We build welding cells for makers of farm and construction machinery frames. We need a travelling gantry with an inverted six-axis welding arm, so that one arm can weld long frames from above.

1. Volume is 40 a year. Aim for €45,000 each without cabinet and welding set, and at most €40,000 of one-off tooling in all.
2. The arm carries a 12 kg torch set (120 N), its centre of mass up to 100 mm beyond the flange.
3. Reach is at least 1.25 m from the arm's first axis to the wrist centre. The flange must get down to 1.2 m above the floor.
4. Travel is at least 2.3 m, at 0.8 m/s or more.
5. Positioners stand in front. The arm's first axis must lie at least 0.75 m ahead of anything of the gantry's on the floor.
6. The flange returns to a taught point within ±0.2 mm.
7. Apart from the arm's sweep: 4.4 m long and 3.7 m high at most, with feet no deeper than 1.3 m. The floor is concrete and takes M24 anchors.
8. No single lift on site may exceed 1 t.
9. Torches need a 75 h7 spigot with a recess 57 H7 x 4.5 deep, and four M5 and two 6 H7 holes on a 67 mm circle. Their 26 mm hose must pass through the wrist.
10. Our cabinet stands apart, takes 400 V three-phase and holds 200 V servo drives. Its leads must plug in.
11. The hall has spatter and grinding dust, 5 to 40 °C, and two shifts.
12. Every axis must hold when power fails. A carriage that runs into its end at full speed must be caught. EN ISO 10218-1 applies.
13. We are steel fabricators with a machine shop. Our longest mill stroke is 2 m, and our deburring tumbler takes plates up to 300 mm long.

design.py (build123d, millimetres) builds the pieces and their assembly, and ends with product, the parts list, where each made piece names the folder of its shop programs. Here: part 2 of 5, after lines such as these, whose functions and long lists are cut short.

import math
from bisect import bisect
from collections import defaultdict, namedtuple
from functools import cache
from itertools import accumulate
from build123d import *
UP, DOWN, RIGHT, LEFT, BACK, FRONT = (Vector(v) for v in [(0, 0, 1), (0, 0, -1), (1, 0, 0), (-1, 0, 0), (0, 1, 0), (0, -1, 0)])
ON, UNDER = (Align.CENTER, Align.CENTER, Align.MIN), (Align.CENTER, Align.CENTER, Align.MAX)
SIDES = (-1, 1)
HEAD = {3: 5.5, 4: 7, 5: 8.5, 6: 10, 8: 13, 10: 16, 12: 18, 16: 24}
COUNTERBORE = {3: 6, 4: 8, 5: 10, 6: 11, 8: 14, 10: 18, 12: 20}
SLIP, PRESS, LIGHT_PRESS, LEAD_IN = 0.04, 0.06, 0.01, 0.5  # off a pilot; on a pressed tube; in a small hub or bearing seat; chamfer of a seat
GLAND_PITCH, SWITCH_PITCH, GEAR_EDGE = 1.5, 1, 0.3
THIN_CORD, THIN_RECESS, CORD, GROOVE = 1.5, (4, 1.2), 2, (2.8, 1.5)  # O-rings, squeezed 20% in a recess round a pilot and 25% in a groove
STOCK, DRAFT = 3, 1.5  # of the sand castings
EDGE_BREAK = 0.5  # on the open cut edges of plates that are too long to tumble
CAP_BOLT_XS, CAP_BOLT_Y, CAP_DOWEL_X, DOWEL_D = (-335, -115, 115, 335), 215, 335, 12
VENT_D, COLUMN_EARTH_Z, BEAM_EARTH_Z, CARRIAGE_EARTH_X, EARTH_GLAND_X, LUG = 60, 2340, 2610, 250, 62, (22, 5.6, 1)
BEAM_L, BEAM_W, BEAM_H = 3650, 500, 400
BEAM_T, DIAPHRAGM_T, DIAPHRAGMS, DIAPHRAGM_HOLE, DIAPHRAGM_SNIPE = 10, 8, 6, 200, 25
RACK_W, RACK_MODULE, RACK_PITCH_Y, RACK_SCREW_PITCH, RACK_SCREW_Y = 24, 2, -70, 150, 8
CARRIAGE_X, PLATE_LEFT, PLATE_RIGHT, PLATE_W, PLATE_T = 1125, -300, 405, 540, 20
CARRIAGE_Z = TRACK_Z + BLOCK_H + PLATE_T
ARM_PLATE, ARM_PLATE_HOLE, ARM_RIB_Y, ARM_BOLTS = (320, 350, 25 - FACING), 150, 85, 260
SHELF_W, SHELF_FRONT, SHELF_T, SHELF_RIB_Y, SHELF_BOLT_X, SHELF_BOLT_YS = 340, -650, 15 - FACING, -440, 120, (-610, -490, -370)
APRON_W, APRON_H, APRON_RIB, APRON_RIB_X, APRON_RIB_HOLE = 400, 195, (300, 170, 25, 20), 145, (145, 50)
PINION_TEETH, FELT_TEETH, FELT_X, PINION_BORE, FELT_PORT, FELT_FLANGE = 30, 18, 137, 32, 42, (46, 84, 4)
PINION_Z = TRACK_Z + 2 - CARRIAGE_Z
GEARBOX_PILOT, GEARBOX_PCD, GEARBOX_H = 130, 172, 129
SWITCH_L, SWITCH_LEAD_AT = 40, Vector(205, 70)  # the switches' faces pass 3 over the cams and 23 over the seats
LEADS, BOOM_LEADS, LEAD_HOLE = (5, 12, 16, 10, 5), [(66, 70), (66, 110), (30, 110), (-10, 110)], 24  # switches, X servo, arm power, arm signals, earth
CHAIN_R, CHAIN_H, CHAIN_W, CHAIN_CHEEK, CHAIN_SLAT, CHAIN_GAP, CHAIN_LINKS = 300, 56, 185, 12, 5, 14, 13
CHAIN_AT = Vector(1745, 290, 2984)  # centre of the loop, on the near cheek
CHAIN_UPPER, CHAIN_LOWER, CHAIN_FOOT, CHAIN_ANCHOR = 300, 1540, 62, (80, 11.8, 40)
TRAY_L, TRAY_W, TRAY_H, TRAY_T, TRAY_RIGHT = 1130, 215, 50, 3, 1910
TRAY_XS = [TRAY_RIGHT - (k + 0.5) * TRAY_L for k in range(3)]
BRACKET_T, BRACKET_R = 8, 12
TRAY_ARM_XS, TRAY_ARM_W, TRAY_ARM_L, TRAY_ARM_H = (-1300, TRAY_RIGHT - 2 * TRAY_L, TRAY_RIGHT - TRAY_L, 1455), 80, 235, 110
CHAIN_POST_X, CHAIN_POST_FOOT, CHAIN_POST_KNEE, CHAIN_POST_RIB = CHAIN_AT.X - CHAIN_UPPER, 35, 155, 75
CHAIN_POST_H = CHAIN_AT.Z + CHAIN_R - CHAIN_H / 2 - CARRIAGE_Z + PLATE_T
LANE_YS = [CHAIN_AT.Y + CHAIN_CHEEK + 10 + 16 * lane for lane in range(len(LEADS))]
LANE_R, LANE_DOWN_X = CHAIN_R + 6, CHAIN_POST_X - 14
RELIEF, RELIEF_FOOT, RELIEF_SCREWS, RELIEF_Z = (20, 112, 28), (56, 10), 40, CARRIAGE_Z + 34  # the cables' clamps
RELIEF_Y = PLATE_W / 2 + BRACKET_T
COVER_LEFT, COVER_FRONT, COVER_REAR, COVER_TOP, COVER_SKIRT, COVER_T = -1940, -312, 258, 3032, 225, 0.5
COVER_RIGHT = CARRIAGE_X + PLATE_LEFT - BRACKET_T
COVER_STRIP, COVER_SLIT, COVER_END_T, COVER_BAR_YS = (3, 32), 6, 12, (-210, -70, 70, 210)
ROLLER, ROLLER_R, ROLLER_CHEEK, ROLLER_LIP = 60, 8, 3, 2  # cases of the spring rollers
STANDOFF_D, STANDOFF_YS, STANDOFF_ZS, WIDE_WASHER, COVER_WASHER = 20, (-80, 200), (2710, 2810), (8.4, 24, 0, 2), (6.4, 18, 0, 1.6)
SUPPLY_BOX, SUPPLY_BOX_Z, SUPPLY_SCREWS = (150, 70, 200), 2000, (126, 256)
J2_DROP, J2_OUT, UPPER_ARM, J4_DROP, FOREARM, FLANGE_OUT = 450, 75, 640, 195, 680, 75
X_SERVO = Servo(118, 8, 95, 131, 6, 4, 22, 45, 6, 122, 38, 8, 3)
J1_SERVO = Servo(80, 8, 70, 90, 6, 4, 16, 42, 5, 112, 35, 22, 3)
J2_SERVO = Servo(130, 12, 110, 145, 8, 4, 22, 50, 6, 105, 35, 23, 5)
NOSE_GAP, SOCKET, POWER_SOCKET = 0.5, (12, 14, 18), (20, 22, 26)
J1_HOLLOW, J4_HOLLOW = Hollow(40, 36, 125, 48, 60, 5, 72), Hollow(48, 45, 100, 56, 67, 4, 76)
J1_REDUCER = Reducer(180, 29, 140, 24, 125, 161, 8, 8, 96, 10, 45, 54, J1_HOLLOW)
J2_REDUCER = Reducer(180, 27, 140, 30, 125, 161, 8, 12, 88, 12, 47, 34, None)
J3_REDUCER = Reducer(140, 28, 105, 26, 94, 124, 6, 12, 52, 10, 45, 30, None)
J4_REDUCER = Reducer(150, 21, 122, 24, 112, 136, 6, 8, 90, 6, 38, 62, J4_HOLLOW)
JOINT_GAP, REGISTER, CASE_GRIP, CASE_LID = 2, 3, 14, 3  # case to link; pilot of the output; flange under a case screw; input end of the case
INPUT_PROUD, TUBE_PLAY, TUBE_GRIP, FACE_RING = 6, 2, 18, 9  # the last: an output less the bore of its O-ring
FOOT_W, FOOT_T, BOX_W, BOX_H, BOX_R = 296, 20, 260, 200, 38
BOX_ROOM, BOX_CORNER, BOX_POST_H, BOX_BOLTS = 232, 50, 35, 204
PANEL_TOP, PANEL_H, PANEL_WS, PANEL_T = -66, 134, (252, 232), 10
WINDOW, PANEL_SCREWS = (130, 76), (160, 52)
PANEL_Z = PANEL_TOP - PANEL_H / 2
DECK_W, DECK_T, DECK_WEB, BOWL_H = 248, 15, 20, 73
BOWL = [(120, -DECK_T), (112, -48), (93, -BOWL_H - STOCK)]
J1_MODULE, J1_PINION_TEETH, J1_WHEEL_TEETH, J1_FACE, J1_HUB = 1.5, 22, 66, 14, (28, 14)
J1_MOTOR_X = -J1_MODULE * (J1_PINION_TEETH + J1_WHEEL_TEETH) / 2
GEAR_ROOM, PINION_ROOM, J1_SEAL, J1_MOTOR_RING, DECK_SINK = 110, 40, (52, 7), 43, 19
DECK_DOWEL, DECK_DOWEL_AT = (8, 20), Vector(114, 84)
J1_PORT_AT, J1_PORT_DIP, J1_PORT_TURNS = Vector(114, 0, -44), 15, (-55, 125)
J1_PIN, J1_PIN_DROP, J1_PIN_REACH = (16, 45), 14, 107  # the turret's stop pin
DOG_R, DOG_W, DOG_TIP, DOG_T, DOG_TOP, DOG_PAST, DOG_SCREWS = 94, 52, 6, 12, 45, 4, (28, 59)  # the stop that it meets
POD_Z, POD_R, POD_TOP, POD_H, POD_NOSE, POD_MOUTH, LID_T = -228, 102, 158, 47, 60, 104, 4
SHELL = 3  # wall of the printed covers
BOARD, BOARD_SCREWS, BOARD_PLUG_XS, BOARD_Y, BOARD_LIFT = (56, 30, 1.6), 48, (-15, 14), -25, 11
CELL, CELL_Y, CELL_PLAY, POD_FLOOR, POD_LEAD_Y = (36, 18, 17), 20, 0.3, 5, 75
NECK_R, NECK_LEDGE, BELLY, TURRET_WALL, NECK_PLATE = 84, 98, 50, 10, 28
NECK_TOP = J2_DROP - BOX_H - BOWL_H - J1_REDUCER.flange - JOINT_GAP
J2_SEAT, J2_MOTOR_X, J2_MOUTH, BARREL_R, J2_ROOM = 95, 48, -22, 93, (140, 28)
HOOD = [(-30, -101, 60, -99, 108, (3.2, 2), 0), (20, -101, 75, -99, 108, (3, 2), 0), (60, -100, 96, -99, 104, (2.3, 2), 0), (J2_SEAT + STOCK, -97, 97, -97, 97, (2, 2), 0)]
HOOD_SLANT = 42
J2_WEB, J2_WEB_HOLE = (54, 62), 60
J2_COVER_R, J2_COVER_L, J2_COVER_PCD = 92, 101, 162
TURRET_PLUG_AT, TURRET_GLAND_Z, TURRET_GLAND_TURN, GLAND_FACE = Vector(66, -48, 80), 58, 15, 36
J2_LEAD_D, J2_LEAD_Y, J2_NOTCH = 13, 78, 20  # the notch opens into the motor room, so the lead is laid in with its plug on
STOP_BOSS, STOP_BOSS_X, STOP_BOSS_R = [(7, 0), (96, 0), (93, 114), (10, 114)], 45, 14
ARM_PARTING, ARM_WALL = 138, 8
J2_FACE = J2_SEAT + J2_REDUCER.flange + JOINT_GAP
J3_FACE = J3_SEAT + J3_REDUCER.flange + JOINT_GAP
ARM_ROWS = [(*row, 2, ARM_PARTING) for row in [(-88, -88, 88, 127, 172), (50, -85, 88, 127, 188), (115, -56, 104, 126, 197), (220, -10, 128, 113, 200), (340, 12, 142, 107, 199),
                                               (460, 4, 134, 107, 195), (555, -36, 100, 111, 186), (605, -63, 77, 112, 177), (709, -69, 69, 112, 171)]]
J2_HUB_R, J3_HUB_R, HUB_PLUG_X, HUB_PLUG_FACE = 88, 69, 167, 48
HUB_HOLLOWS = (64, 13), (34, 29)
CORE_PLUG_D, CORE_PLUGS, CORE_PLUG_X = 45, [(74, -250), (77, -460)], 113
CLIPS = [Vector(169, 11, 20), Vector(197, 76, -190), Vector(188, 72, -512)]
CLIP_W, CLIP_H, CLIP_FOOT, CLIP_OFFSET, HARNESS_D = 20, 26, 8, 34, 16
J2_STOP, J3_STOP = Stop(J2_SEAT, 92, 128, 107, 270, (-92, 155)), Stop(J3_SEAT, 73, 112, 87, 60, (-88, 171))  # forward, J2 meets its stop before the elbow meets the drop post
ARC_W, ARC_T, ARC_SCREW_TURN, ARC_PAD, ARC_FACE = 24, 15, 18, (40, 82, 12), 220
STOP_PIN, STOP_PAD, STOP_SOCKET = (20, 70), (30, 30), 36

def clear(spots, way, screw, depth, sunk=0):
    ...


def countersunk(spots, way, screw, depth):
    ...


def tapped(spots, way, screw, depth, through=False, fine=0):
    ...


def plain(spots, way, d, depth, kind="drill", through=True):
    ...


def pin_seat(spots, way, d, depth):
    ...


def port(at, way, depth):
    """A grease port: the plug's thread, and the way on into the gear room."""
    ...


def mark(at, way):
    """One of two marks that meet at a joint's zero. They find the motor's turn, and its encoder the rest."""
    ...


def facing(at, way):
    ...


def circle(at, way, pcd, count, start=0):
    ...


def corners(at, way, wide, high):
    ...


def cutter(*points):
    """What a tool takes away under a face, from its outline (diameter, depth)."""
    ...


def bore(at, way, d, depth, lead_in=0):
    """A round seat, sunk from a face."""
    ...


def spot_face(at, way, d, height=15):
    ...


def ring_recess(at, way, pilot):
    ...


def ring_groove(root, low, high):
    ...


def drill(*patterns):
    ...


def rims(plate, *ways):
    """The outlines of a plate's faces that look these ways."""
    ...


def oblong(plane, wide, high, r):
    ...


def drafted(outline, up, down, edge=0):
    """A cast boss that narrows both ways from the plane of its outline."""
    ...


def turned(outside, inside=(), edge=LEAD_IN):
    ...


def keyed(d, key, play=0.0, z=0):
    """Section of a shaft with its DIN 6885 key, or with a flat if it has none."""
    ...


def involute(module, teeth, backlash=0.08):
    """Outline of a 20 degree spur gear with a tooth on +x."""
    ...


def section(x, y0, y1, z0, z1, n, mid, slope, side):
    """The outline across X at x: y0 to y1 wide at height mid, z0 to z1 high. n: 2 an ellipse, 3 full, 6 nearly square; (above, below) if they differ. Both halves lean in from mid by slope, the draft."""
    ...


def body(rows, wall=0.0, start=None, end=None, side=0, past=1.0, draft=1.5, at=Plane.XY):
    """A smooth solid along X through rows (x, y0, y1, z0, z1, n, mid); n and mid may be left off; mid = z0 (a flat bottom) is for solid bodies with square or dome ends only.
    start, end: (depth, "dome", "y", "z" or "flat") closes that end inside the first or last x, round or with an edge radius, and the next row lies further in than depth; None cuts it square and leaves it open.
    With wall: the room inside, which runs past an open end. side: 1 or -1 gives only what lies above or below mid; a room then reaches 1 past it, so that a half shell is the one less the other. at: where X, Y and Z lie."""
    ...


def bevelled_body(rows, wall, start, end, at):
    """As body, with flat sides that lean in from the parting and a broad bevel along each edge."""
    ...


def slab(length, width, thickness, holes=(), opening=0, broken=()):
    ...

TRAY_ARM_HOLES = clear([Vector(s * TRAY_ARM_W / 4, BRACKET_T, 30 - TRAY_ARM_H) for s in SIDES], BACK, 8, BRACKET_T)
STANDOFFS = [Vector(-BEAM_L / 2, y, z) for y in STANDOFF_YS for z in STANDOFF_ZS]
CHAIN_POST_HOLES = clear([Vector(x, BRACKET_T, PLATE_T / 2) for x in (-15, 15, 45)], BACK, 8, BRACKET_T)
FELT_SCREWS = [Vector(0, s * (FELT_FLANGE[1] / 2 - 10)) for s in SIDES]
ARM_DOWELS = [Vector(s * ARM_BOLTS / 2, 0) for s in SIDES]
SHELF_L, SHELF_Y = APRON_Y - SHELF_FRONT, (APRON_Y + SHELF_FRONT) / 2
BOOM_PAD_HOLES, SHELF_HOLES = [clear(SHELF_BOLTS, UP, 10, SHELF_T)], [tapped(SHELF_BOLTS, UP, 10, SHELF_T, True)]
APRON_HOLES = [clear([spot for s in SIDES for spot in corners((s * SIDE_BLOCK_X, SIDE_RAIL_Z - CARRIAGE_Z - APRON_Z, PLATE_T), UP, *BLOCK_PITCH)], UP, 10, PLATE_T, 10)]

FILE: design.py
def make_boom_pad():
    return slab(SHELF_W, SHELF_L, SHELF_T, BOOM_PAD_HOLES, broken=[UP])


def make_shelf():
    return slab(SHELF_W, SHELF_L, SHELF_T, SHELF_HOLES, broken=[DOWN])


def make_apron():
    return slab(APRON_W, APRON_H, PLATE_T, APRON_HOLES, broken=[UP, DOWN])


# ---------------------------------------------------------------- chain, tray and track cover

def chain_foot(x, z):
    """The four screws of a chain's end link, beside the cables."""
    return corners((x + CHAIN_FOOT / 2, CHAIN_W - 60, z), UP, 30, 50)


CHAIN_HOLES = clear(chain_foot(-CHAIN_UPPER, CHAIN_R - CHAIN_H / 2 + CHAIN_SLAT), UP, 6, CHAIN_SLAT)
ANCHOR_AT = Vector(CHAIN_AT.X - CHAIN_LOWER + CHAIN_H / 2 - TRAY_XS[1], TRAY_W / 2, TRAY_H - CHAIN_ANCHOR[2] / 2)
ANCHOR_HOLES = tapped([Vector(s * CHAIN_ANCHOR[0] / 4, -TRAY_T) for s in SIDES], BACK, 6, CHAIN_ANCHOR[1], True)
TRAY_HOLES = [clear([Vector(ANCHOR_AT.X + spot.X, s * ANCHOR_AT.Y, ANCHOR_AT.Z) for spot in ANCHOR_HOLES.spots], BACK * s, 6, TRAY_T) for s in SIDES]
CHAIN_SHELF_HOLES = tapped([spot + Vector(0, CHAIN_AT.Y - PLATE_W / 2) for spot in chain_foot(0, CHAIN_POST_H)], UP, 6, BRACKET_T, True)
RELIEF_HOLES = tapped([Vector(s * RELIEF_SCREWS / 2, 0) for s in SIDES], FRONT, 6, RELIEF_FOOT[1], True)
POST_RELIEF_HOLES = clear([Vector(LANE_DOWN_X - CHAIN_POST_X, 0, RELIEF_Z - CARRIAGE_Z + PLATE_T + spot.X) for spot in RELIEF_HOLES.spots], FRONT, 6, BRACKET_T)


def make_cable_chain():
    link, turn = math.pi * CHAIN_R / CHAIN_LINKS, 180 / CHAIN_LINKS
    with BuildPart() as chain:
        with BuildSketch(Plane.XZ, Plane.XZ.offset(CHAIN_CHEEK - CHAIN_W)):  # the two rows of side links
            Circle(CHAIN_R + CHAIN_H / 2)
            Circle(CHAIN_R - CHAIN_H / 2, mode=Mode.SUBTRACT)
            split(bisect_by=Plane.YZ)
            for run, s in zip((CHAIN_LOWER, CHAIN_UPPER), SIDES):
                with Locations((-run / 2, s * CHAIN_R)):
                    Rectangle(run, CHAIN_H)
        extrude(amount=CHAIN_CHEEK, dir=BACK)
        with BuildSketch(Plane.XZ.offset(-1)):  # wide lids outside, narrow bars inside
            with PolarLocations(CHAIN_R + CHAIN_H / 2 - 1, CHAIN_LINKS - 1, 1.5 * turn - 90, 180 - turn):
                Rectangle(CHAIN_SLAT, link - CHAIN_GAP / 2)
            with PolarLocations(CHAIN_R - CHAIN_H / 2 + CHAIN_SLAT, CHAIN_LINKS, turn / 2 - 90, 180):
                Rectangle(CHAIN_SLAT, link / 3)
            for run, s in zip((CHAIN_LOWER, CHAIN_UPPER), SIDES):
                for k in range(int((run - CHAIN_FOOT) / link)):
                    for out, wide in ((1, link - CHAIN_GAP), (-1, link / 3)):
                        with Locations((-(k + 0.5) * link, s * (CHAIN_R + out * (CHAIN_H - CHAIN_SLAT) / 2))):
                            Rectangle(wide, CHAIN_SLAT)
            with Locations((CHAIN_FOOT / 2 - CHAIN_UPPER + 6, CHAIN_R + (CHAIN_H - CHAIN_SLAT) / 2)):
                Rectangle(CHAIN_FOOT + 12, CHAIN_SLAT)
        extrude(amount=CHAIN_W - 2, dir=BACK)
        with Locations((-CHAIN_UPPER, CHAIN_W / 2 - 10, CHAIN_R - CHAIN_H / 2)):
            Box(CHAIN_FOOT, CHAIN_W / 2, CHAIN_SLAT, align=Align.MIN)
        with Locations((-CHAIN_LOWER, 0, -LANE_R)):  # the fixed end bracket clamps the cables
            Box(RELIEF[0], CHAIN_W, RELIEF[2], align=(Align.MIN, Align.MIN, Align.CENTER))
        drill(*[plain([Vector(-CHAIN_LOWER, y - CHAIN_AT.Y, -LANE_R)], LEFT, d, RELIEF[0]) for y, d in zip(LANE_YS, LEADS)])
        drill(CHAIN_HOLES, plain(chain_foot(-CHAIN_UPPER, CHAIN_R + CHAIN_H / 2), UP, 12, CHAIN_SLAT))
    return chain.part


def make_chain_anchor():
    """One cheek of the chain's fixed end, about the outside of the tray's wall."""
    with BuildPart() as cheek:
        extrude(oblong(Plane.XZ.offset(TRAY_T), CHAIN_ANCHOR[0], CHAIN_ANCHOR[2], 10), amount=CHAIN_ANCHOR[1])
        drill(ANCHOR_HOLES)
    return cheek.part


def make_strain_relief():
    """It grips the five cables behind the moving end of the chain."""
    standing_out = (Align.CENTER, Align.MIN, Align.CENTER)
    with BuildPart() as clamp:
        Box(*RELIEF, align=standing_out)
        Box(*RELIEF_FOOT, RELIEF[2], align=standing_out)
        drill(RELIEF_HOLES, *[plain([Vector(RELIEF[0] / 2, y - RELIEF_Y)], RIGHT, d, RELIEF[0]) for y, d in zip(LANE_YS, LEADS)])
    return clamp.part


def make_chain_tray():
    with BuildPart() as tray:
        with BuildSketch(Plane.YZ):
            with Locations((0, TRAY_H)):
                RectangleRounded(TRAY_W, 2 * TRAY_H, 2 * TRAY_T)
                RectangleRounded(TRAY_W - 2 * TRAY_T, 2 * (TRAY_H - TRAY_T), TRAY_T, mode=Mode.SUBTRACT)
            Rectangle(TRAY_W, 2 * TRAY_H, mode=Mode.INTERSECT)
        extrude(amount=TRAY_L / 2, both=True)
        chamfer(tray.edges().filter_by(Axis.X).group_by(Axis.Z)[-1], EDGE_BREAK)
        drill(*TRAY_HOLES)
    return tray.part


def angle_section(x, top, reach, drop):
    """A plate bent once: one leg hangs down from top, the other reaches back."""
    with BuildSketch(Plane.YZ.offset(x)) as profile:
        with Locations((reach, top - drop)):
            RectangleRounded(2 * reach, 2 * drop, BRACKET_R + BRACKET_T)
            RectangleRounded(2 * (reach - BRACKET_T), 2 * (drop - BRACKET_T), BRACKET_R, mode=Mode.SUBTRACT)
            Rectangle(reach, drop, align=(Align.MAX, Align.MIN), mode=Mode.INTERSECT)
    return profile.sketch


def make_tray_arm():
    with BuildPart() as arm:
        extrude(angle_section(-TRAY_ARM_W / 2, 0, TRAY_ARM_L, TRAY_ARM_H), amount=TRAY_ARM_W)
        chamfer(rims(arm, LEFT, RIGHT, BACK, DOWN), EDGE_BREAK)
        drill(TRAY_ARM_HOLES)
    return arm.part


CHAIN_POST_L = CHAIN_AT.Y + CHAIN_W - PLATE_W / 2


def make_chain_post():
    with BuildPart() as post:
        extrude(angle_section(0, CHAIN_POST_H, CHAIN_POST_L, CHAIN_POST_H + BRACKET_T), amount=CHAIN_FOOT)
        with BuildSketch(Plane.XZ):
            Polygon((-CHAIN_POST_FOOT, -BRACKET_T), (0, -BRACKET_T), (0, CHAIN_POST_KNEE), (-CHAIN_POST_FOOT, PLATE_T), align=None)
        extrude(amount=BRACKET_T, dir=BACK)
        left = [edge for edge in post.edges().filter_by_position(Axis.X, -CHAIN_POST_FOOT - 1, 1) if edge.length > 2 * BRACKET_T]
        chamfer(left + rims(post, RIGHT, BACK, DOWN), EDGE_BREAK)
        drill(CHAIN_POST_HOLES, CHAIN_SHELF_HOLES, POST_RELIEF_HOLES)
    return post.part


def make_post_stay():
    near, far = CHAIN_POST_RIB - 25, CHAIN_POST_RIB
    with BuildPart() as stay:
        with BuildSketch():
            Polygon((near, 0), (far, 0), (0, far), (0, near), align=None)
        extrude(amount=BRACKET_T / 2, both=True)
    return stay.part


# The two flat covers are hooked over the end plate and wind on spring rollers on the carriage, which keep them taut.
# A cover: plane of its outer face, width, length of its end strip, its screws, the side on which its roller lies
Cover = namedtuple("Cover", "plane wide strip screws side")
TOP_COVER = Cover(Plane((0, COVER_FRONT + COVER_SLIT, COVER_TOP)), *[COVER_REAR - COVER_FRONT - COVER_SLIT] * 2, (62, 282, 502), -1)
FRONT_COVER = Cover(facing((0, COVER_FRONT, COVER_TOP - COVER_SKIRT), FRONT), COVER_SKIRT, COVER_SKIRT - COVER_STRIP[1] - COVER_SLIT, (40, 140), 1)
STRIP_X = COVER_LEFT - COVER_END_T - COVER_STRIP[0]


def strip_holes(c):
    return clear([Vector(STRIP_X, y, -COVER_STRIP[1] / 2) for y in c.screws], LEFT, 6, COVER_STRIP[0])


def roller_holes(c):
    return tapped([Vector(COVER_RIGHT, y, c.side * ROLLER / 3) for y in c.screws], RIGHT, 6, 10)


def across_the_track(holes, z):
    """Both covers' screws in the flat of an end plate."""
    spots = [c.plane.from_local_coords(spot) for c in (TOP_COVER, FRONT_COVER) for spot in holes(c).spots]
    return [Vector(spot.Y, spot.Z - COVER_TOP, z) for spot in spots]


COVER_BAR_HOLES = [clear(across_the_track(roller_holes, BRACKET_T), UP, 6, BRACKET_T),
                   countersunk([Vector(y, CARRIAGE_Z - PLATE_T / 2 - COVER_TOP) for y in COVER_BAR_YS], DOWN, 6, BRACKET_T)]
COVER_END_HOLES = [clear(across_the_track(strip_holes, 0), DOWN, 6, COVER_END_T), clear([Vector(spot.Y, spot.Z - COVER_TOP) for spot in STANDOFFS], DOWN, 8, COVER_END_T)]


def make_cover_band(c):
    hanging = (Align.MIN, Align.MIN, Align.MAX)
    with BuildPart() as band:
        with Locations((STRIP_X, 0)):
            Box(COVER_RIGHT - ROLLER / 2 - STRIP_X, c.wide, COVER_T, align=hanging)
            Box(COVER_STRIP[0], c.strip, COVER_STRIP[1], align=hanging)
        drill(strip_holes(c))
    return band.part


def make_cover_roller(c):
    with BuildPart() as case:
        end = facing((COVER_RIGHT - ROLLER / 2, -ROLLER_CHEEK, c.side * (ROLLER / 2 - ROLLER_LIP)), BACK)
        extrude(oblong(end, ROLLER, ROLLER, ROLLER_R), amount=c.wide + 2 * ROLLER_CHEEK)
        add(make_cover_band(c), mode=Mode.SUBTRACT)
        drill(roller_holes(c))
    return case.part


def make_cover_bar():
    deep, hanging = ROLLER - ROLLER_LIP, (Align.MIN, Align.MAX)
    with BuildPart() as bar:
        with BuildSketch():
            with Locations((COVER_FRONT - deep, 0)):
                Rectangle(COVER_REAR - COVER_FRONT + deep, deep, align=hanging)
                Rectangle(deep, COVER_SKIRT, align=hanging)
        extrude(amount=BRACKET_T)
        chamfer(rims(bar, UP, DOWN), EDGE_BREAK)
        drill(*COVER_BAR_HOLES)
    return bar.part


def make_cover_end():
    front = COVER_FRONT + COVER_T
    tongue = [(y + s * STANDOFF_D, STANDOFF_ZS[0] - COVER_TOP - STANDOFF_D) for y, s in zip(STANDOFF_YS, SIDES)]
    with BuildPart() as plate:
        with BuildSketch():
            Polygon((COVER_REAR, -COVER_T), (front, -COVER_T), (front, -COVER_SKIRT), *tongue, (COVER_REAR, -COVER_SKIRT), align=None)
        extrude(amount=COVER_END_T)
        chamfer(rims(plate, UP, DOWN), EDGE_BREAK)
        drill(*COVER_END_HOLES)
    return plate.part


STANDOFF_L = -COVER_LEFT - BEAM_L / 2
STANDOFF_HOLE = tapped([Vector(0, 0, STANDOFF_L)], UP, 8, 16)


def make_standoff():
    with BuildPart() as post:
        with BuildSketch():
            RegularPolygon(STANDOFF_D / 2, 6)
        extrude(amount=STANDOFF_L)
        Cylinder(4, BEAM_T, align=UNDER)
        drill(STANDOFF_HOLE)
    return post.part


SUPPLY_BOX_HOLES = clear(corners((0, 4, 0), BACK, *SUPPLY_SCREWS), BACK, 6, 4)
SUPPLY_GLANDS = [Vector(x, SUPPLY_BOX[1] - 25, SUPPLY_BOX[2] / 2) for x in (42, 14, -14, -42)] + [Vector(s * EARTH_GLAND_X, 20, SUPPLY_BOX[2] / 2) for s in SIDES]


def make_supply_box():
    wide, deep, high = SUPPLY_BOX
    with BuildPart() as box:
        extrude(oblong(Plane.XZ, wide, SUPPLY_SCREWS[1] + 20, 8), amount=-4)
        extrude(oblong(Plane.XZ, wide, high, 8), amount=-deep)
        with Locations(*SUPPLY_GLANDS):
            Cylinder(12, 20, align=ON)
        with Locations(*[(s * wide / 4, deep / 2 + 4, -high / 2) for s in SIDES]):  # keyed sockets for the cabinet's leads
            Box(36, 50, 28, align=UNDER)
        drill(SUPPLY_BOX_HOLES)
    return box.part


# ---------------------------------------------------------------- servos and gear units

def servo_holes(s):
    return clear(circle((0, 0, -s.flange), UP, s.pcd, s.screws, 45), DOWN, s.screw, s.flange)


def servo_seat(s, at, way, depth, through=False):
    return tapped(circle(at, -way, s.pcd, s.screws, 45), way, s.screw, depth, through)


def servo_section(s, z):
    """The frame, its corners cut back for the driver."""
    with BuildSketch(Plane.XY.offset(z)) as frame:
        if s is X_SERVO:
            Circle(s.frame / 2)
        else:
            Rectangle(s.frame, s.frame)
            across = s.pcd - HEAD[s.screw] - 2
            Rectangle(across, across, rotation=45, mode=Mode.INTERSECT)
    return frame.sketch


def make_stator(s):
    with BuildPart() as case:
        if s is X_SERVO:
            Cylinder(s.pcd / 2 + s.screw, s.flange, align=UNDER)
        else:
            extrude(oblong(Plane.XY, s.frame, s.frame, s.frame / 9), amount=-s.flange)
        extrude(servo_section(s, 0), amount=-s.stator)
        add(turned([(s.pilot - SLIP, -1, s.nose)]))
        bore((0, 0, -0.2 * s.stator), UP, 0.5 * s.frame + 1, 0.65 * s.stator)
        Hole(s.shaft / 2 + 0.05)
        drill(servo_holes(s))
    return case.part


def make_rotor(s):
    with BuildPart() as rotor:
        extrude(keyed(s.shaft, s.key, z=s.shaft_l), amount=s.nose - s.shaft_l + s.key)
        with Locations((0, 0, s.nose + s.key)):
            Cylinder(s.shaft / 2, s.nose + s.key + s.stator + s.brake + s.encoder / 3, align=UNDER)
        with Locations((0, 0, -0.2 * s.stator - 0.3)):  # magnets
            Cylinder(0.25 * s.frame, 0.65 * s.stator - 0.6, align=UNDER)
        with Locations((0, 0, -s.stator - s.brake / 3)):  # brake disc
            Cylinder(0.35 * s.frame, 3)
    return rotor.part


def socket_of(s):
    return POWER_SOCKET if s in (X_SERVO, J1_SERVO, J2_SERVO) else SOCKET


def socket_end(s, way):
    """Where the lead leaves a servo's angled plug: toward the shaft (1) or the tail (-1)."""
    high, _, long = socket_of(s)
    return Vector(s.frame / 2 + high / 2 - 1, 0, -s.stator - s.brake / 2 + way * long / 2)


def make_brake(s):
    with BuildPart() as brake:
        extrude(servo_section(s, -s.stator), amount=-s.brake)
        chamfer(brake.faces().sort_by(Axis.Z)[0].edges(), s.frame / 30)
        with Locations(socket_end(s, 0)):
            Box(*socket_of(s))
        with Locations((0, 0, -s.stator - s.brake / 3)):
            Cylinder(0.35 * s.frame + 1, 3.6, mode=Mode.SUBTRACT)
        Hole(s.shaft / 2 + 0.5, 2 * s.stator)
    return brake.part


def make_encoder(s):
    top = -s.stator - s.brake
    with BuildPart() as cap:
        add(turned([(50 if s is X_SERVO else 0.75 * s.frame, top - s.encoder, top)], edge=1.5))
        bore((0, 0, top), UP, s.shaft + 4, s.encoder / 2)
    return cap.part


def output_z(r):
    return r.flange + JOINT_GAP + REGISTER


def case_holes(r):
    if r is J1_REDUCER:
        return tapped(circle((0, 0, 0), UP, r.case_pcd, r.case_screws, 180 / r.case_screws), DOWN, r.case_screw, 20)
    return clear(circle((0, 0, r.flange), UP, r.case_pcd, r.case_screws, 180 / r.case_screws), UP, r.case_screw, r.flange, r.flange - CASE_GRIP)


def case_seat(r, at, way, depth):
    return tapped(circle(at, way, r.case_pcd, r.case_screws, 180 / r.case_screws), way, r.case_screw, depth)


def carrier_holes(r):
    thick = output_z(r) + r.depth - CASE_LID
    return clear(circle((0, 0, CASE_LID - r.depth), UP, r.pcd, 6), DOWN, r.screw, thick, thick - r.grip)


def carrier_seat(r, face, way, depth, through=False):
    return tapped(circle(Vector(face) - way * REGISTER, way, r.pcd, 6), way, r.screw, depth, through)


def input_holes(r):
    return tapped(circle((0, 0, -r.depth - INPUT_PROUD), UP, r.hollow.pcd, 4, 45), DOWN, r.hollow.screw, 9)


SPIGOT_RING_Z = -6


def make_reducer_case(r):
    with BuildPart() as case:
        lid = CASE_LID - 0.5 - r.depth
        inside = [((r.hollow.flange if r.hollow else r.input) + 0.2, -r.depth, lid), (r.output + 0.2, lid, -8), (r.output - 9.8, -8, 8), (r.output + 0.2, 8, r.flange)]
        add(turned([(r.spigot - SLIP, -r.depth, 0), (r.outside, 0, r.flange)], inside))  # the pin ring stands between the main bearings
        ring_groove(r.spigot - 2 * GROOVE[1], SPIGOT_RING_Z - GROOVE[0] / 2, SPIGOT_RING_Z + GROOVE[0] / 2)
        drill(case_holes(r), plain(circle((0, 0, -r.depth), UP, r.pcd, 6), DOWN, COUNTERBORE[r.screw], CASE_LID))
        with Locations(*[(0, s * r.outside / 2) for s in SIDES]):  # index lines for the link's zero mark
            Box(1, 1, r.flange, align=ON, mode=Mode.SUBTRACT)
    return case.part


def make_reducer_carrier(r):
    low, step, top = CASE_LID - r.depth, 9 - r.depth, output_z(r)
    inside = [(r.hollow.flange + 1, low, step), (r.input + 0.2, step, top)] if r.hollow else [(r.input + 0.4, low, top)]
    with BuildPart() as carrier:
        add(turned([(r.output, low, -8.1), (r.output - 10, -8.1, 8.1), (r.output - SLIP, 8.1, top)], inside))
        drill(carrier_holes(r))
        for spot in circle((0, 0, top), UP, r.pcd, 3, 30):  # ends of the three crankshafts
            bore(spot, UP, 0.14 * r.output, 5)
        if r is not J4_REDUCER:  # an O-ring shuts the grease in at the link
            add(turned([(r.output - FACE_RING + 2 * GROOVE[0], top - GROOVE[1], top)], [(r.output - FACE_RING, top - GROOVE[1], top)], 0), mode=Mode.SUBTRACT)
    return carrier.part


def make_centre_gear(r):
    face, h = -r.depth - INPUT_PROUD, r.hollow
    with BuildPart() as gear:
        add(turned([(h.nose - SLIP, face - 5, face), (h.flange, face, 8.8 - r.depth), (r.input, 8.8 - r.depth, r.flange)], [(h.tube + TUBE_PLAY, face - 5, r.flange)]))
        drill(input_holes(r))
    return gear.part


def make_sealing_cap():
    return turned([(COUNTERBORE[J4_REDUCER.screw] + 1, 0.5 - CASE_LID, 0), (COUNTERBORE[J4_REDUCER.screw] + 2.5, 0, 1)], edge=0.2)


def make_input_gear(r, s):
    """Keyed on the servo's shaft and drawn against its end."""
    with BuildPart() as gear:
        add(turned([(r.input, 12, s.shaft_l + 10)]))
        extrude(keyed(s.shaft, s.key, 0.1), amount=s.shaft_l, mode=Mode.SUBTRACT)
        drill(input_screw(s))
    return gear.part


def input_screw(s):
    return clear([Vector(0, 0, s.shaft_l + 10)], UP, 6, 10)


def shaft_thread(s):
    return tapped([Vector(0, 0, s.shaft_l)], UP, 6, 18)


def make_tapped_rotor(s):
    with BuildPart() as rotor:
        add(make_rotor(s))
        drill(shaft_thread(s))
    return rotor.part


GEARBOX_HOLES = [clear(circle((0, 0, 16), UP, GEARBOX_PCD, 4, 45), UP, 10, 16), servo_seat(X_SERVO, (0, 0, GEARBOX_H), UP, 12)]
GEARBOX_SHAFT_HOLE = tapped([Vector(0, 0, PINION_Z + 14)], DOWN, 8, 18)
PINION_HOLE = clear([Vector(0, 0, 0)], DOWN, 8, 14, 8)


def make_gearbox_case():
    with BuildPart() as case:
        outside = [(GEARBOX_PILOT - SLIP, -15, 0), (194, 0, 16), (170, 16, 62), (158, 62, 76), (150, 76, GEARBOX_H + 8)]
        inside = [(45.2, -15, 20), (110, 20, 60), (40.2, 60, GEARBOX_H - 4), (X_SERVO.pilot, GEARBOX_H - 4, GEARBOX_H), (144, GEARBOX_H, GEARBOX_H + 8)]
        add(turned(outside, inside, 1))
        for spot in GEARBOX_HOLES[0].spots:
            spot_face(spot, UP, 21, GEARBOX_H)
        drill(*GEARBOX_HOLES)
    return case.part

def make_gearbox_output():
    with BuildPart() as carrier:
        add(turned([(45, -20, 20.2), (109, 20.2, 59.8)]))
        extrude(keyed(PINION_BORE, 10, z=PINION_Z + 14), amount=-19 - PINION_Z - 14)
        drill(GEARBOX_SHAFT_HOLE)
    return carrier.part


def make_gearbox_sun():
    """The sun gear's clamping hub, about the servo's shaft."""
    with BuildPart() as hub:
        add(turned([(40, 10, GEARBOX_H - 60.2)]))
        extrude(keyed(X_SERVO.shaft, X_SERVO.key, 0.1), amount=X_SERVO.shaft_l, mode=Mode.SUBTRACT)
    return hub.part


def make_track_pinion():
    with BuildPart() as pinion:
        extrude(involute(RACK_MODULE, PINION_TEETH), amount=RACK_W)
        add(turned([(52, RACK_W - 1, 42)]))
        extrude(keyed(PINION_BORE, 10, 0.1, PINION_HOLE.depth), amount=30, mode=Mode.SUBTRACT)
        drill(PINION_HOLE)
    return pinion.part


def make_felt_pinion():
    with BuildPart() as wheel:
        extrude(involute(RACK_MODULE, FELT_TEETH, 0.2), amount=RACK_W - 4)
        Hole(6.05)
    return wheel.part


FELT_TOP = -PINION_Z - 2
FELT_HOLES = clear([spot + UP * (FELT_TOP + FELT_FLANGE[2]) for spot in FELT_SCREWS], UP, 6, FELT_FLANGE[2])


def make_felt_axle():
    with BuildPart() as axle:
        add(turned([(18, -2.2, -0.2), (12, -0.2, RACK_W - 3.8), (18, RACK_W - 3.8, FELT_TOP - 5), (FELT_PORT - 0.2, FELT_TOP - 5, FELT_TOP + 1)]))
        extrude(oblong(Plane.XY.offset(FELT_TOP), *FELT_FLANGE[:2], 18), amount=FELT_FLANGE[2])
        drill(FELT_HOLES)
    return axle.part


def make_lubricator():
    return turned([(10, -PLATE_T - 6, 0), (62, 0, 6), (46, 6, 38)], edge=2)


def make_limit_switch():
    return turned([(18, -SWITCH_L, 0), (34, 0, 5), (20, 5, 9)], edge=1)


# ---------------------------------------------------------------- arm base

POD_SCREWS = [Vector(s * 24, 39) for s in SIDES]
BASE_WALL = (BOX_W - BOX_ROOM) / 2


def base_side(way, z):
    lean = math.tan(math.radians(DRAFT))
    return facing(way * (BOX_W / 2 + z * lean) + UP * z, (way + DOWN * lean).normalized())


PANEL_FACE, POD_FACE = base_side(FRONT, PANEL_Z), base_side(RIGHT, POD_Z)
PANEL_SPOTS = corners((0, 0, 0), UP, *PANEL_SCREWS)
DECK_DOWELS = [DECK_DOWEL_AT * s for s in SIDES]
BASE_HOLES = dict(
    mount=tapped(corners((0, 0, 0), UP, ARM_BOLTS, ARM_BOLTS), UP, 16, FOOT_T, True),
    dowels=plain(ARM_DOWELS, UP, DOWEL_D, 12, "ream", False),
    deck=tapped(corners((0, 0, -BOX_H), DOWN, BOX_BOLTS, BOX_BOLTS), DOWN, 12, 22),
    deck_dowels=plain([spot + DOWN * BOX_H for spot in DECK_DOWELS], DOWN, DECK_DOWEL[0], DECK_DOWEL[1] / 2 + 1, "ream", False),
    panel=tapped([PANEL_FACE.from_local_coords(spot) for spot in PANEL_SPOTS], PANEL_FACE.z_dir, 5, BASE_WALL, True),
    pod=tapped([POD_FACE.from_local_coords(spot) for spot in POD_SCREWS], POD_FACE.z_dir, 5, BASE_WALL, True),
    lead=plain([POD_FACE.from_local_coords((0, POD_LEAD_Y))], POD_FACE.z_dir, 16, BASE_WALL))


@cache
def base_skin():
    with BuildPart() as skin:
        add(drafted(oblong(Plane.XY, FOOT_W, FOOT_W, 16), STOCK, FOOT_T))
        add(drafted(oblong(Plane.XY, BOX_W, BOX_W, BOX_R), 0, BOX_H + STOCK))
        fillet(skin.faces().filter_by(Plane.XY).sort_by(Axis.Z)[1].inner_wires()[0].edges(), 4)
    return skin.part


@cache
def base_room(past=STOCK):
    with BuildPart() as room:
        extrude(oblong(Plane.XY.offset(past), BOX_ROOM, BOX_ROOM, BOX_R - 12), amount=BOX_POST_H - BOX_H - past)
        with BuildSketch() as between_posts:
            Rectangle(BOX_ROOM, BOX_ROOM)
            chamfer(between_posts.vertices(), BOX_CORNER)
            fillet(between_posts.vertices(), 10)
        extrude(amount=-BOX_H - past)
    return room.part


def base_window():
    with BuildPart() as window:
        extrude(oblong(facing((0, -BOX_W / 2, PANEL_Z + 10), BACK), *WINDOW, 12), amount=2 * BASE_WALL)
    return window.part


def make_arm_base():
    with BuildPart() as base:
        add(base_skin())
        add([base_room(), base_window()], mode=Mode.SUBTRACT)
        Box(2 * FOOT_W, 2 * FOOT_W, BOX_H, align=UNDER, mode=Mode.INTERSECT)
        drill(*BASE_HOLES.values())
    return base.part


PANEL_HOLES = [countersunk([spot + UP * PANEL_T for spot in PANEL_SPOTS], UP, 5, PANEL_T)]


def make_service_panel():
    top, bottom = PANEL_WS
    with BuildPart() as panel:
        with BuildSketch() as outline:
            Polygon((-bottom / 2, -PANEL_H / 2), (bottom / 2, -PANEL_H / 2), (top / 2, PANEL_H / 2), (-top / 2, PANEL_H / 2), align=None)
            fillet(outline.vertices(), 5)
        extrude(amount=PANEL_T)
        drill(*PANEL_HOLES)
    return panel.part


POD_HOLES = clear([spot + UP * POD_FLOOR for spot in POD_SCREWS], UP, 5, POD_FLOOR)
BOARD_HOLES = plain([Vector(s * BOARD_SCREWS / 2, 0, BOARD[2]) for s in SIDES], UP, 3.2, BOARD[2])


def pod_body(wall, low, high):
    """A shield-shaped foot that draws in to a round nose."""
    def cut(z):
        t = z / POD_H
        r, top = POD_R + (POD_NOSE - POD_R) * t * (1 + t) / 2 - wall, POD_TOP + (POD_NOSE - POD_TOP) * t * (3 - t) / 2 - 1.5 * wall
        return Plane((0, 0, 0), UP, BACK) * section(z, -r, r, -r, top, (2 + 3 * (1 - t) ** 2, 2), 0, 0, 0)
    return Solid.make_loft([cut(low + (high - low) * k / 4) for k in range(5)])


def make_battery_pod():
    with BuildPart() as pod:
        add(pod_body(0, 2, POD_H))
        extrude(pod.faces().sort_by(Axis.Z)[0], amount=2)  # rim
        add(pod_body(3 * SHELL, POD_FLOOR, POD_H - SHELL), mode=Mode.SUBTRACT)
        bore((0, 0, POD_H), UP, POD_MOUTH, POD_H - POD_FLOOR)
        Cylinder(7, POD_H - 3, align=ON)  # post for the lid's screw
        bore((0, 0, POD_H - 3), UP, 6, 14)
        for spot in BOARD_HOLES.spots:
            with Locations((spot.X, BOARD_Y)):
                Cylinder(3.6, BOARD_LIFT, align=ON)
            bore((spot.X, BOARD_Y, BOARD_LIFT), UP, 2.3, 9)
        x, z = CELL[0] / 2 + CELL_PLAY, POD_FLOOR + CELL[2] + CELL_PLAY
        with BuildSketch(Plane.XZ.offset(-CELL_Y)):  # two barbed fingers and two ribs hold the battery
            Polygon((x, 1), (x + 2, 1), (x + 2, z + 3), (x + 0.5, z + 3), (x - 1, z + 0.5), (x - 1, z), (x, z), align=None)
            mirror(about=Plane.YZ)
        extrude(amount=4, both=True)
        with Locations(*[(0, CELL_Y + s * (CELL[1] / 2 + CELL_PLAY + 1)) for s in SIDES]):
            Box(CELL[0] / 2, 2, 2 * POD_FLOOR, align=ON)
        drill(POD_HOLES, plain([Vector(0, POD_LEAD_Y, POD_FLOOR)], UP, 16, POD_FLOOR))
    return pod.part


POD_LID = ([(POD_MOUTH - 0.6, -3, 0), (2 * POD_NOSE - 4, 0, LID_T)], ())
POD_LID_HOLES = [countersunk([Vector(0, 0, LID_T)], UP, 5, LID_T + 3)]


def drilled_round(steps, holes):
    with BuildPart() as piece:
        add(turned(*steps))
        drill(*holes)
    return piece.part


def make_pod_lid():
    return drilled_round(POD_LID, POD_LID_HOLES)


def make_battery_board():
    return slab(*BOARD, [BOARD_HOLES])


def make_battery():
    with BuildPart() as pack:
        Box(*CELL, align=ON)
        fillet(pack.edges().filter_by(Axis.X).group_by(Axis.Z)[-1], 7)
    return pack.part


HARNESS_PLUG, HARNESS_PLUG_AT = (44, 100, 45), Vector(85, 0, 0)
HARNESS_PLUG_HOLES = clear([Vector(0, s * (HARNESS_PLUG[1] / 2 + 10), 4) for s in SIDES], UP, 5, 4)


def make_harness_plug():
    wide, long, high = HARNESS_PLUG
    with BuildPart() as plug:
        extrude(oblong(Plane.XY, wide - 20, long + 36, 5), amount=4)
        extrude(oblong(Plane.XY, wide, long, 5), amount=high)
        drill(HARNESS_PLUG_HOLES)
    return plug.part


# The gear case, from its top face
J1_MOTOR_AT = Vector(J1_MOTOR_X, 0, 0)
J1_PORTS = [port(J1_PORT_AT.rotate(Axis.Z, turn), RIGHT.rotate(Axis.Y, J1_PORT_DIP).rotate(Axis.Z, turn), 64) for turn in J1_PORT_TURNS]
DOG_HOLES = clear([Vector(s * DOG_SCREWS[0] / 2, DOG_SCREWS[1], DOG_T) for s in SIDES], UP, 10, DOG_T)
DOG_END = BOWL_H + J1_REDUCER.flange + JOINT_GAP + J1_PIN_DROP + DOG_PAST
DOG_SLOPE = (DOG_W - DOG_TIP) / 2 / (DOG_END - BOWL_H)
J1_STOP_AT = 180 - math.degrees(math.atan((DOG_TIP / 2 + DOG_PAST * DOG_SLOPE) / DOG_R) + math.asin(J1_PIN[0] / 2 * math.hypot(1, DOG_SLOPE) / DOG_R))
GEAR_CASE_HOLES = dict(
    dowels=plain(DECK_DOWELS, UP, DECK_DOWEL[0], DECK_DOWEL[1] / 2, "ream", False),
    stop=tapped([Vector(-DOG_R, spot.X, -spot.Y) for spot in DOG_HOLES.spots], LEFT, 10, 15),
    base=clear(corners((0, 0, 2 - DECK_T), DOWN, BOX_BOLTS, BOX_BOLTS), DOWN, 12, DECK_T - 2),
    reducer=clear(case_seat(J1_REDUCER, (0, 0, 0), UP, 0).spots, UP, 8, BOWL_H, DECK_SINK),
    motor=servo_seat(J1_SERVO, J1_MOTOR_AT, UP, 15),
    plug=tapped([HARNESS_PLUG_AT + Vector(0, spot.Y) for spot in HARNESS_PLUG_HOLES.spots], UP, 5, 11))


@cache
def gear_case_casting():
    with BuildPart() as case:
        add(drafted(oblong(Plane.XY, DECK_W, DECK_W, BOX_R - 5), STOCK, DECK_T))
        with BuildSketch(Plane.XZ):
            with BuildLine():
                ThreePointArc(*BOWL)
                mouth, room, step = J1_REDUCER.spigot / 2 - STOCK, GEAR_ROOM / 2 - STOCK, J1_REDUCER.depth - BOWL_H - STOCK
                Polyline(BOWL[2], (mouth, BOWL[2][1]), (mouth - 1, step), (room, step), (room - 1, -DECK_WEB - STOCK), (0, -DECK_WEB - STOCK), (0, -DECK_T), BOWL[0])
            make_face()
        revolve(axis=Axis.Z)
    return case.part


def dog_pocket():
    return oblong(facing((-DOG_R - DOG_W / 2, 0, 1 - DOG_TOP), DOWN), DOG_W, DOG_W + 20, 9)


def make_j1_stop():
    """It hangs beside the reducer, and its tip stands in the way of the turret's pin."""
    with BuildPart() as dog:
        with BuildSketch():
            Polygon((0, DOG_TOP), (DOG_W / 2, DOG_TOP), (DOG_W / 2, BOWL_H), (DOG_TIP / 2, DOG_END), (0, DOG_END), align=None)
            mirror(about=Plane.YZ)
        extrude(amount=DOG_T)
        drill(DOG_HOLES)
    return dog.part


def make_gear_case():
    with BuildPart() as case:
        add(gear_case_casting())
        Box(2 * DECK_W, 2 * DECK_W, BOWL_H, align=UNDER, mode=Mode.INTERSECT)
        bore((0, 0, -BOWL_H), DOWN, J1_REDUCER.spigot, J1_REDUCER.depth + 1, LEAD_IN)
        bore((0, 0, -BOWL_H), DOWN, GEAR_ROOM, BOWL_H - DECK_WEB)
        bore((0, 0, -DECK_WEB), DOWN, *J1_SEAL, LEAD_IN)
        bore((0, 0, 0), UP, J1_HOLLOW.tube + TUBE_PLAY, DECK_WEB)
        bore(J1_MOTOR_AT, UP, J1_SERVO.pilot, J1_SERVO.nose + NOSE_GAP, LEAD_IN)
        bore(J1_MOTOR_AT, UP, J1_MOTOR_RING + 2 * CORD, J1_SERVO.nose + GROOVE[1])
        bore(J1_MOTOR_AT, UP, PINION_ROOM, BOWL_H - J1_REDUCER.depth)
        for spot in GEAR_CASE_HOLES["base"].spots:
            spot_face(spot, DOWN, 24, 5)
        extrude(dog_pocket(), amount=BOWL_H, mode=Mode.SUBTRACT)
        drill(*GEAR_CASE_HOLES.values(), *J1_PORTS[0], *J1_PORTS[1])
    return case.part


J1_WHEEL = ([(J1_MODULE * (J1_WHEEL_TEETH + 2), 0, J1_FACE)], [(J1_HOLLOW.nose, 0, J1_FACE)])
J1_WHEEL_HOLES = [clear(circle((0, 0, J1_FACE), UP, J1_HOLLOW.pcd, 4, 45), UP, J1_HOLLOW.screw, J1_FACE)]
J1_PINION_L = J1_FACE + 2 + J1_HUB[1]
J1_PINION = ([(J1_MODULE * (J1_PINION_TEETH + 2), 0, J1_FACE + 2), (J1_HUB[0], J1_FACE + 2, J1_PINION_L)], [(J1_SERVO.shaft, 0, J1_PINION_L)])
J1_PINION_HOLES = [tapped([Vector(-J1_HUB[0] / 2, 0, J1_PINION_L - J1_HUB[1] / 2)], LEFT, 5, 8, True)]


def make_j1_wheel():
    with BuildPart() as wheel:
        extrude(involute(J1_MODULE, J1_WHEEL_TEETH), amount=J1_FACE)
        bore((0, 0, 0), DOWN, J1_HOLLOW.nose, J1_FACE, GEAR_EDGE)
        drill(*J1_WHEEL_HOLES)
    return wheel.part


def make_j1_pinion():
    with BuildPart() as pinion:
        extrude(involute(J1_MODULE, J1_PINION_TEETH), amount=J1_PINION_L - J1_HUB[1])
        Cylinder(J1_HUB[0] / 2, J1_PINION_L, align=ON)
        bore((0, 0, J1_PINION_L), UP, J1_SERVO.shaft, J1_PINION_L, GEAR_EDGE)
        extrude(keyed(J1_SERVO.shaft, J1_SERVO.key, 0.15), amount=J1_PINION_L, mode=Mode.SUBTRACT)
        drill(*J1_PINION_HOLES)
    return pinion.part


def cable_tube(h):
    return [(h.tube + PRESS, 0, TUBE_GRIP), (h.tube, TUBE_GRIP, h.length)], [(h.bore, 0, h.length)]


def make_j1_tube():
    return turned(*cable_tube(J1_HOLLOW))


def make_j4_tube():
    return turned(*cable_tube(J4_HOLLOW))


def make_shaft_seal():
    outside, wide = J1_SEAL
    return turned([(outside + 0.2, 0, wide)], [(J1_HOLLOW.tube - 0.6, 0, 2), (outside - 4, 2, wide)], 0.3)


# ---------------------------------------------------------------- stops of J2 and J3

def arc_plane(stop):
    """The arc's seat, with x toward the middle of the sector that the pin never enters."""
    return Plane((stop.seat, 0, 0), FRONT.rotate(Axis.X, stop.pin_turn - sum(stop.limits) / 2), RIGHT)


def arc_holes(stop):
    return clear([Vector(stop.inside + ARC_W / 2, 0, ARC_T).rotate(Axis.Z, k * ARC_SCREW_TURN) for k in (-1, 0, 1)], UP, 10, ARC_T)


def arc_seat(stop):
    return tapped([arc_plane(stop).from_local_coords(spot + DOWN * ARC_T) for spot in arc_holes(stop).spots], RIGHT, 10, 17)


def stop_arc(stop):
    half = 180 - (stop.limits[1] - stop.limits[0]) / 2 - math.degrees(math.asin(STOP_PAD[0] / 2 / stop.pin_r))
    with BuildPart() as arc:
        with BuildSketch():
            Circle(stop.inside + ARC_W)
            Circle(stop.inside, mode=Mode.SUBTRACT)
            Polygon((0, 0), *[Vector(ARC_FACE, 0).rotate(Axis.Z, s * half) for s in SIDES], align=None, mode=Mode.INTERSECT)
        extrude(amount=ARC_T)
        drill(arc_holes(stop))
    return arc.part


def make_j2_stop():
    return stop_arc(J2_STOP)


def make_j3_stop():
    return stop_arc(J3_STOP)


def make_stop_pad():
    return turned([(STOP_PAD[0], 0, STOP_PAD[1])], [(STOP_PIN[0] - 0.4, 0, STOP_PAD[1])])


# ---------------------------------------------------------------- turret

NECK_AT, J2_BORE_DEPTH = Vector(0, J2_OUT, NECK_TOP), J2_REDUCER.depth + 1
TURRET_GLAND_WAY = BACK.rotate(Axis.Z, -TURRET_GLAND_TURN)
TURRET_GLAND_AT = Vector(0, J2_OUT, TURRET_GLAND_Z) + TURRET_GLAND_WAY * (NECK_R - 4.5)
J2_COVER_SCREWS = [spot for spot in circle((J2_MOUTH, 0, 0), RIGHT, J2_COVER_PCD, 4) if spot.Y < J2_COVER_R / 2]
NECK_RIM = NECK_R - STOCK
J1_PIN_AT = NECK_AT + Vector(NECK_RIM, 0, -J1_PIN_DROP)
TURRET_HOLES = dict(
    pin=pin_seat([J1_PIN_AT], RIGHT, J1_PIN[0], NECK_RIM + J1_PIN[1] - J1_PIN_REACH),
    stop=arc_seat(J2_STOP),
    mark=mark(NECK_AT + Vector(0, NECK_RIM, -4), BACK),
    carrier=carrier_seat(J1_REDUCER, NECK_AT, UP, 18),
    case=case_seat(J2_REDUCER, (J2_SEAT, 0, 0), RIGHT, 19),
    motor=servo_seat(J2_SERVO, (J2_MOTOR_X, 0, 0), LEFT, 10),
    access=plain(circle((J2_SEAT - J2_BORE_DEPTH, 0, 0), RIGHT, J2_REDUCER.pcd, 6), RIGHT, COUNTERBORE[J2_REDUCER.screw], J2_SEAT - J2_BORE_DEPTH - J2_MOTOR_X),
    cover=tapped(J2_COVER_SCREWS, LEFT, 5, 11),
    grease=tapped([TURRET_PLUG_AT], UP, 12, 12),
    channel=plain([TURRET_PLUG_AT], UP, 6, 68, through=False),
    gland=tapped([TURRET_GLAND_AT], TURRET_GLAND_WAY, 25, 12, True, GLAND_PITCH))


def belly(wall, top):
    """The neck, which runs down into a rounded belly behind the barrel."""
    r = NECK_R - wall
    with BuildPart() as neck:
        with BuildSketch(Plane.YZ.shift_origin((0, J2_OUT, 0))):
            with BuildLine():
                Polyline((0, wall - BELLY), (0, top), (r - top * math.tan(math.radians(DRAFT)), top), (r, 0))
                RadiusArc((r, 0), (r - BELLY + wall - 2, wall - BELLY), BELLY - wall + 2)
                Line((r - BELLY + wall - 2, wall - BELLY), (0, wall - BELLY))
            make_face()
        revolve(axis=Axis((0, J2_OUT, 0), UP))
    return neck.part


@cache
def turret_skin():
    with BuildPart() as skin:
        add(body(HOOD))
        split(bisect_by=Plane((J2_MOUTH, 0, 0), z_dir=RIGHT.rotate(Axis.Y, -HOOD_SLANT)))
        with Locations(facing((J2_MOUTH - 2 * STOCK, 0, 0), RIGHT)):
            Cylinder(BARREL_R, J2_SEAT - J2_MOUTH + STOCK, align=ON)
        add(belly(0, NECK_TOP + STOCK))
        with BuildSketch(Plane.YZ.offset(STOP_BOSS_X)) as boss:
            Polygon(*STOP_BOSS, align=None)
            fillet(boss.vertices().group_by(Axis.Y)[-1], STOP_BOSS_R)
        extrude(amount=J2_SEAT + STOCK - STOP_BOSS_X)
        with Locations((J2_MOUTH - STOCK, 0, NECK_LEDGE)):  # the motor cover lies under the neck
            Box(NECK_R, 5 * NECK_R, 3 * NECK_R, align=(Align.MAX, Align.CENTER, Align.MAX), mode=Mode.SUBTRACT)
    return skin.part


@cache
def turret_room(past=STOCK):
    with BuildPart() as room:
        add(belly(TURRET_WALL + 2, NECK_TOP - NECK_PLATE))
        split(bisect_by=Plane.YZ.offset(J2_MOUTH + TURRET_WALL - STOCK))
        bore((J2_MOTOR_X - STOCK, 0, 0), LEFT, 2 * BARREL_R, NECK_R)
        extrude(oblong(Plane.YZ.offset(J2_MOTOR_X - STOCK), J2_ROOM[0], J2_ROOM[0], J2_ROOM[1]), amount=J2_MOUTH - J2_MOTOR_X + STOCK - past)
        with Locations(Plane.YZ):
            Cylinder(J2_SERVO.pilot / 2 - STOCK, J2_WEB[0], align=ON)
            Cylinder(J2_WEB_HOLE / 2, J2_SEAT, align=ON)
        with Locations(Plane.YZ.offset(J2_WEB[1])):
            Cylinder(J2_SERVO.pilot / 2 - STOCK, J2_SEAT + past - J2_WEB[1], align=ON)
    return room.part


def j2_motor_face():
    return oblong(Plane.YZ.offset(J2_MOTOR_X), J2_ROOM[0] - 4, J2_ROOM[0] - 4, J2_ROOM[1] - 4)


def make_turret():
    with BuildPart() as turret:
        add(turret_skin())
        add(turret_room(2 * STOCK), mode=Mode.SUBTRACT)
        split(bisect_by=Plane.XY.offset(NECK_TOP), keep=Keep.BOTTOM)
        split(bisect_by=Plane.YZ.offset(J2_SEAT), keep=Keep.BOTTOM)
        spot_face((J2_MOUTH, 0, 0), LEFT, 2 * BARREL_R + 4)
        bore(NECK_AT, UP, J1_REDUCER.output, REGISTER, LEAD_IN)
        bore(NECK_AT + DOWN * REGISTER, UP, J1_HOLLOW.tube, TUBE_GRIP, LEAD_IN)
        bore(NECK_AT, UP, J1_HOLLOW.bore, NECK_PLATE + 1)
        bore((J2_MOUTH, J2_LEAD_Y - 2, 0), LEFT, J2_NOTCH, TURRET_WALL)
        bore((J2_SEAT, 0, 0), RIGHT, J2_REDUCER.spigot, J2_BORE_DEPTH, LEAD_IN)
        extrude(j2_motor_face(), amount=-2 * STOCK, mode=Mode.SUBTRACT)
        bore((J2_MOTOR_X, 0, 0), LEFT, J2_SERVO.pilot, J2_SERVO.nose + NOSE_GAP)
        ring_recess((J2_MOTOR_X, 0, 0), LEFT, J2_SERVO.pilot)
        spot_face(TURRET_PLUG_AT, UP, GLAND_FACE, 25)
        spot_face(TURRET_GLAND_AT, TURRET_GLAND_WAY, GLAND_FACE, 6)
        drill(*TURRET_HOLES.values())
    return turret.part


COVER_GRIP = 8  # under the head of a cover's screw


def screw_wells(spots, way, length, skin):
    """Tubes from a cover's outside down to the seats of its screws."""
    with BuildPart(mode=Mode.PRIVATE) as wells:
        with Locations(*[facing(spot, way) for spot in spots]):
            Cylinder(7.5, length, align=ON)
        add(skin, mode=Mode.INTERSECT)
    add(wells.part)
    drill(well_holes(spots, way, length))


def well_holes(spots, way, length):
    return clear([spot + way * length for spot in spots], way, 5, length, length - COVER_GRIP)


def j2_cup(wall):
    with BuildPart() as cup:
        with Locations(facing((J2_MOUTH, 0, 0), LEFT)):
            Cylinder(J2_COVER_R - wall, J2_COVER_L - wall, align=ON)
        fillet(cup.faces().sort_by(Axis.X)[0].edges(), 14 - wall)
    return cup.part


def make_j2_cover():
    with BuildPart() as cover:
        add(j2_cup(0))
        add(j2_cup(SHELL + 1), mode=Mode.SUBTRACT)
        screw_wells(J2_COVER_SCREWS, LEFT, J2_COVER_L, j2_cup(1))
    return cover.part


# ---------------------------------------------------------------- upper arm

DOWN_THE_ARM = Plane((0, 0, 0), DOWN, RIGHT)
ARM_HUBS = [(Vector(J2_FACE, 0, 0), J2_HUB_R, J2_REDUCER), (Vector(J3_FACE, 0, -UPPER_ARM), J3_HUB_R, J3_REDUCER)]
HUB_PLUG_AT = Vector(HUB_PLUG_X, 0, -UPPER_ARM)
STOP_PINS = [Vector(stop.pin_x, 0, face.Z) + BACK.rotate(Axis.X, stop.pin_turn) * stop.pin_r for stop, (face, _, _) in zip((J2_STOP, J3_STOP), ARM_HUBS)]
ARM_MARKS = [mark(face + RIGHT * 3 + way * (r - 6), way) for (face, r, _), way in zip(ARM_HUBS, (UP, DOWN))]
ARM_HOLES = dict(
    pins=pin_seat(STOP_PINS, LEFT, STOP_PIN[0], STOP_PIN[1] - STOP_PAD[1]),
    shoulder=carrier_seat(J2_REDUCER, ARM_HUBS[0][0], LEFT, 26),
    elbow=carrier_seat(J3_REDUCER, ARM_HUBS[1][0], LEFT, 18),
    clips=tapped(CLIPS[1:], RIGHT, 5, 11),
    hub_clip=tapped(CLIPS[:1], RIGHT, 5, 11),
    vent=plain(CLIPS[:1], RIGHT, 4.2, CLIPS[0].X - J2_FACE),  # grease outlet of J2, shut by the clip's screw
    grease=tapped([HUB_PLUG_AT], RIGHT, 12, 12),
    channel=plain([HUB_PLUG_AT], RIGHT, 8, HUB_PLUG_AT.X - J3_FACE))


@cache
def upper_arm_skin():
    with BuildPart() as skin:
        add(bevelled_body(ARM_ROWS, 0, (J2_HUB_R, "dome"), (J3_HUB_R, "dome"), DOWN_THE_ARM))
        for (face, r, _), (d, deep) in zip(ARM_HUBS, HUB_HOLLOWS):
            with Locations(facing((ARM_PARTING, 0, face.Z), LEFT)):
                Cone(r - 5, r - 7, ARM_PARTING - face.X + STOCK, align=ON)
            add(facing(face + LEFT * STOCK, LEFT) * cutter((d, 0), (d - 2, deep), (d - 8, deep + STOCK)), mode=Mode.SUBTRACT)
        flats = [(spot, CLIP_W + 2) for spot in CLIPS] + [(HUB_PLUG_AT, HUB_PLUG_FACE)]
        add([facing(spot + RIGHT * 10, RIGHT) * cutter((d + 8, 0), (d, 10)) for spot, d in flats], mode=Mode.SUBTRACT)
    return skin.part


def arm_core_prints():
    with BuildPart() as prints:
        with Locations(*[facing((ARM_PARTING, y, z), LEFT) for y, z in CORE_PLUGS]):
            Cone(CORE_PLUG_D / 2 - 2, CORE_PLUG_D / 2 - 5, ARM_PARTING - CORE_PLUG_X + 35, align=ON)
    return prints.part


@cache
def upper_arm_room():
    with BuildPart() as room:
        add(bevelled_body(ARM_ROWS[1:-1], ARM_WALL, None, None, DOWN_THE_ARM))
        for face, _, reducer in ARM_HUBS:
            bore(face, LEFT, reducer.pcd + 3 * reducer.screw, ARM_PARTING)
        with Locations(*[facing(spot + RIGHT * 10, LEFT) for spot in CLIPS[1:]]):  # bosses behind the clips' screws
            Cone(16, 9, 28, align=ON, mode=Mode.SUBTRACT)
        with Locations(*[facing(spot, RIGHT) for spot in STOP_PINS]):  # sockets of the stop pins
            Cone(STOP_SOCKET / 2 + 4, STOP_SOCKET / 2 - 2, ARM_HOLES["pins"].depth + ARM_WALL + STOCK, align=ON, mode=Mode.SUBTRACT)
        add(arm_core_prints())
    return room.part
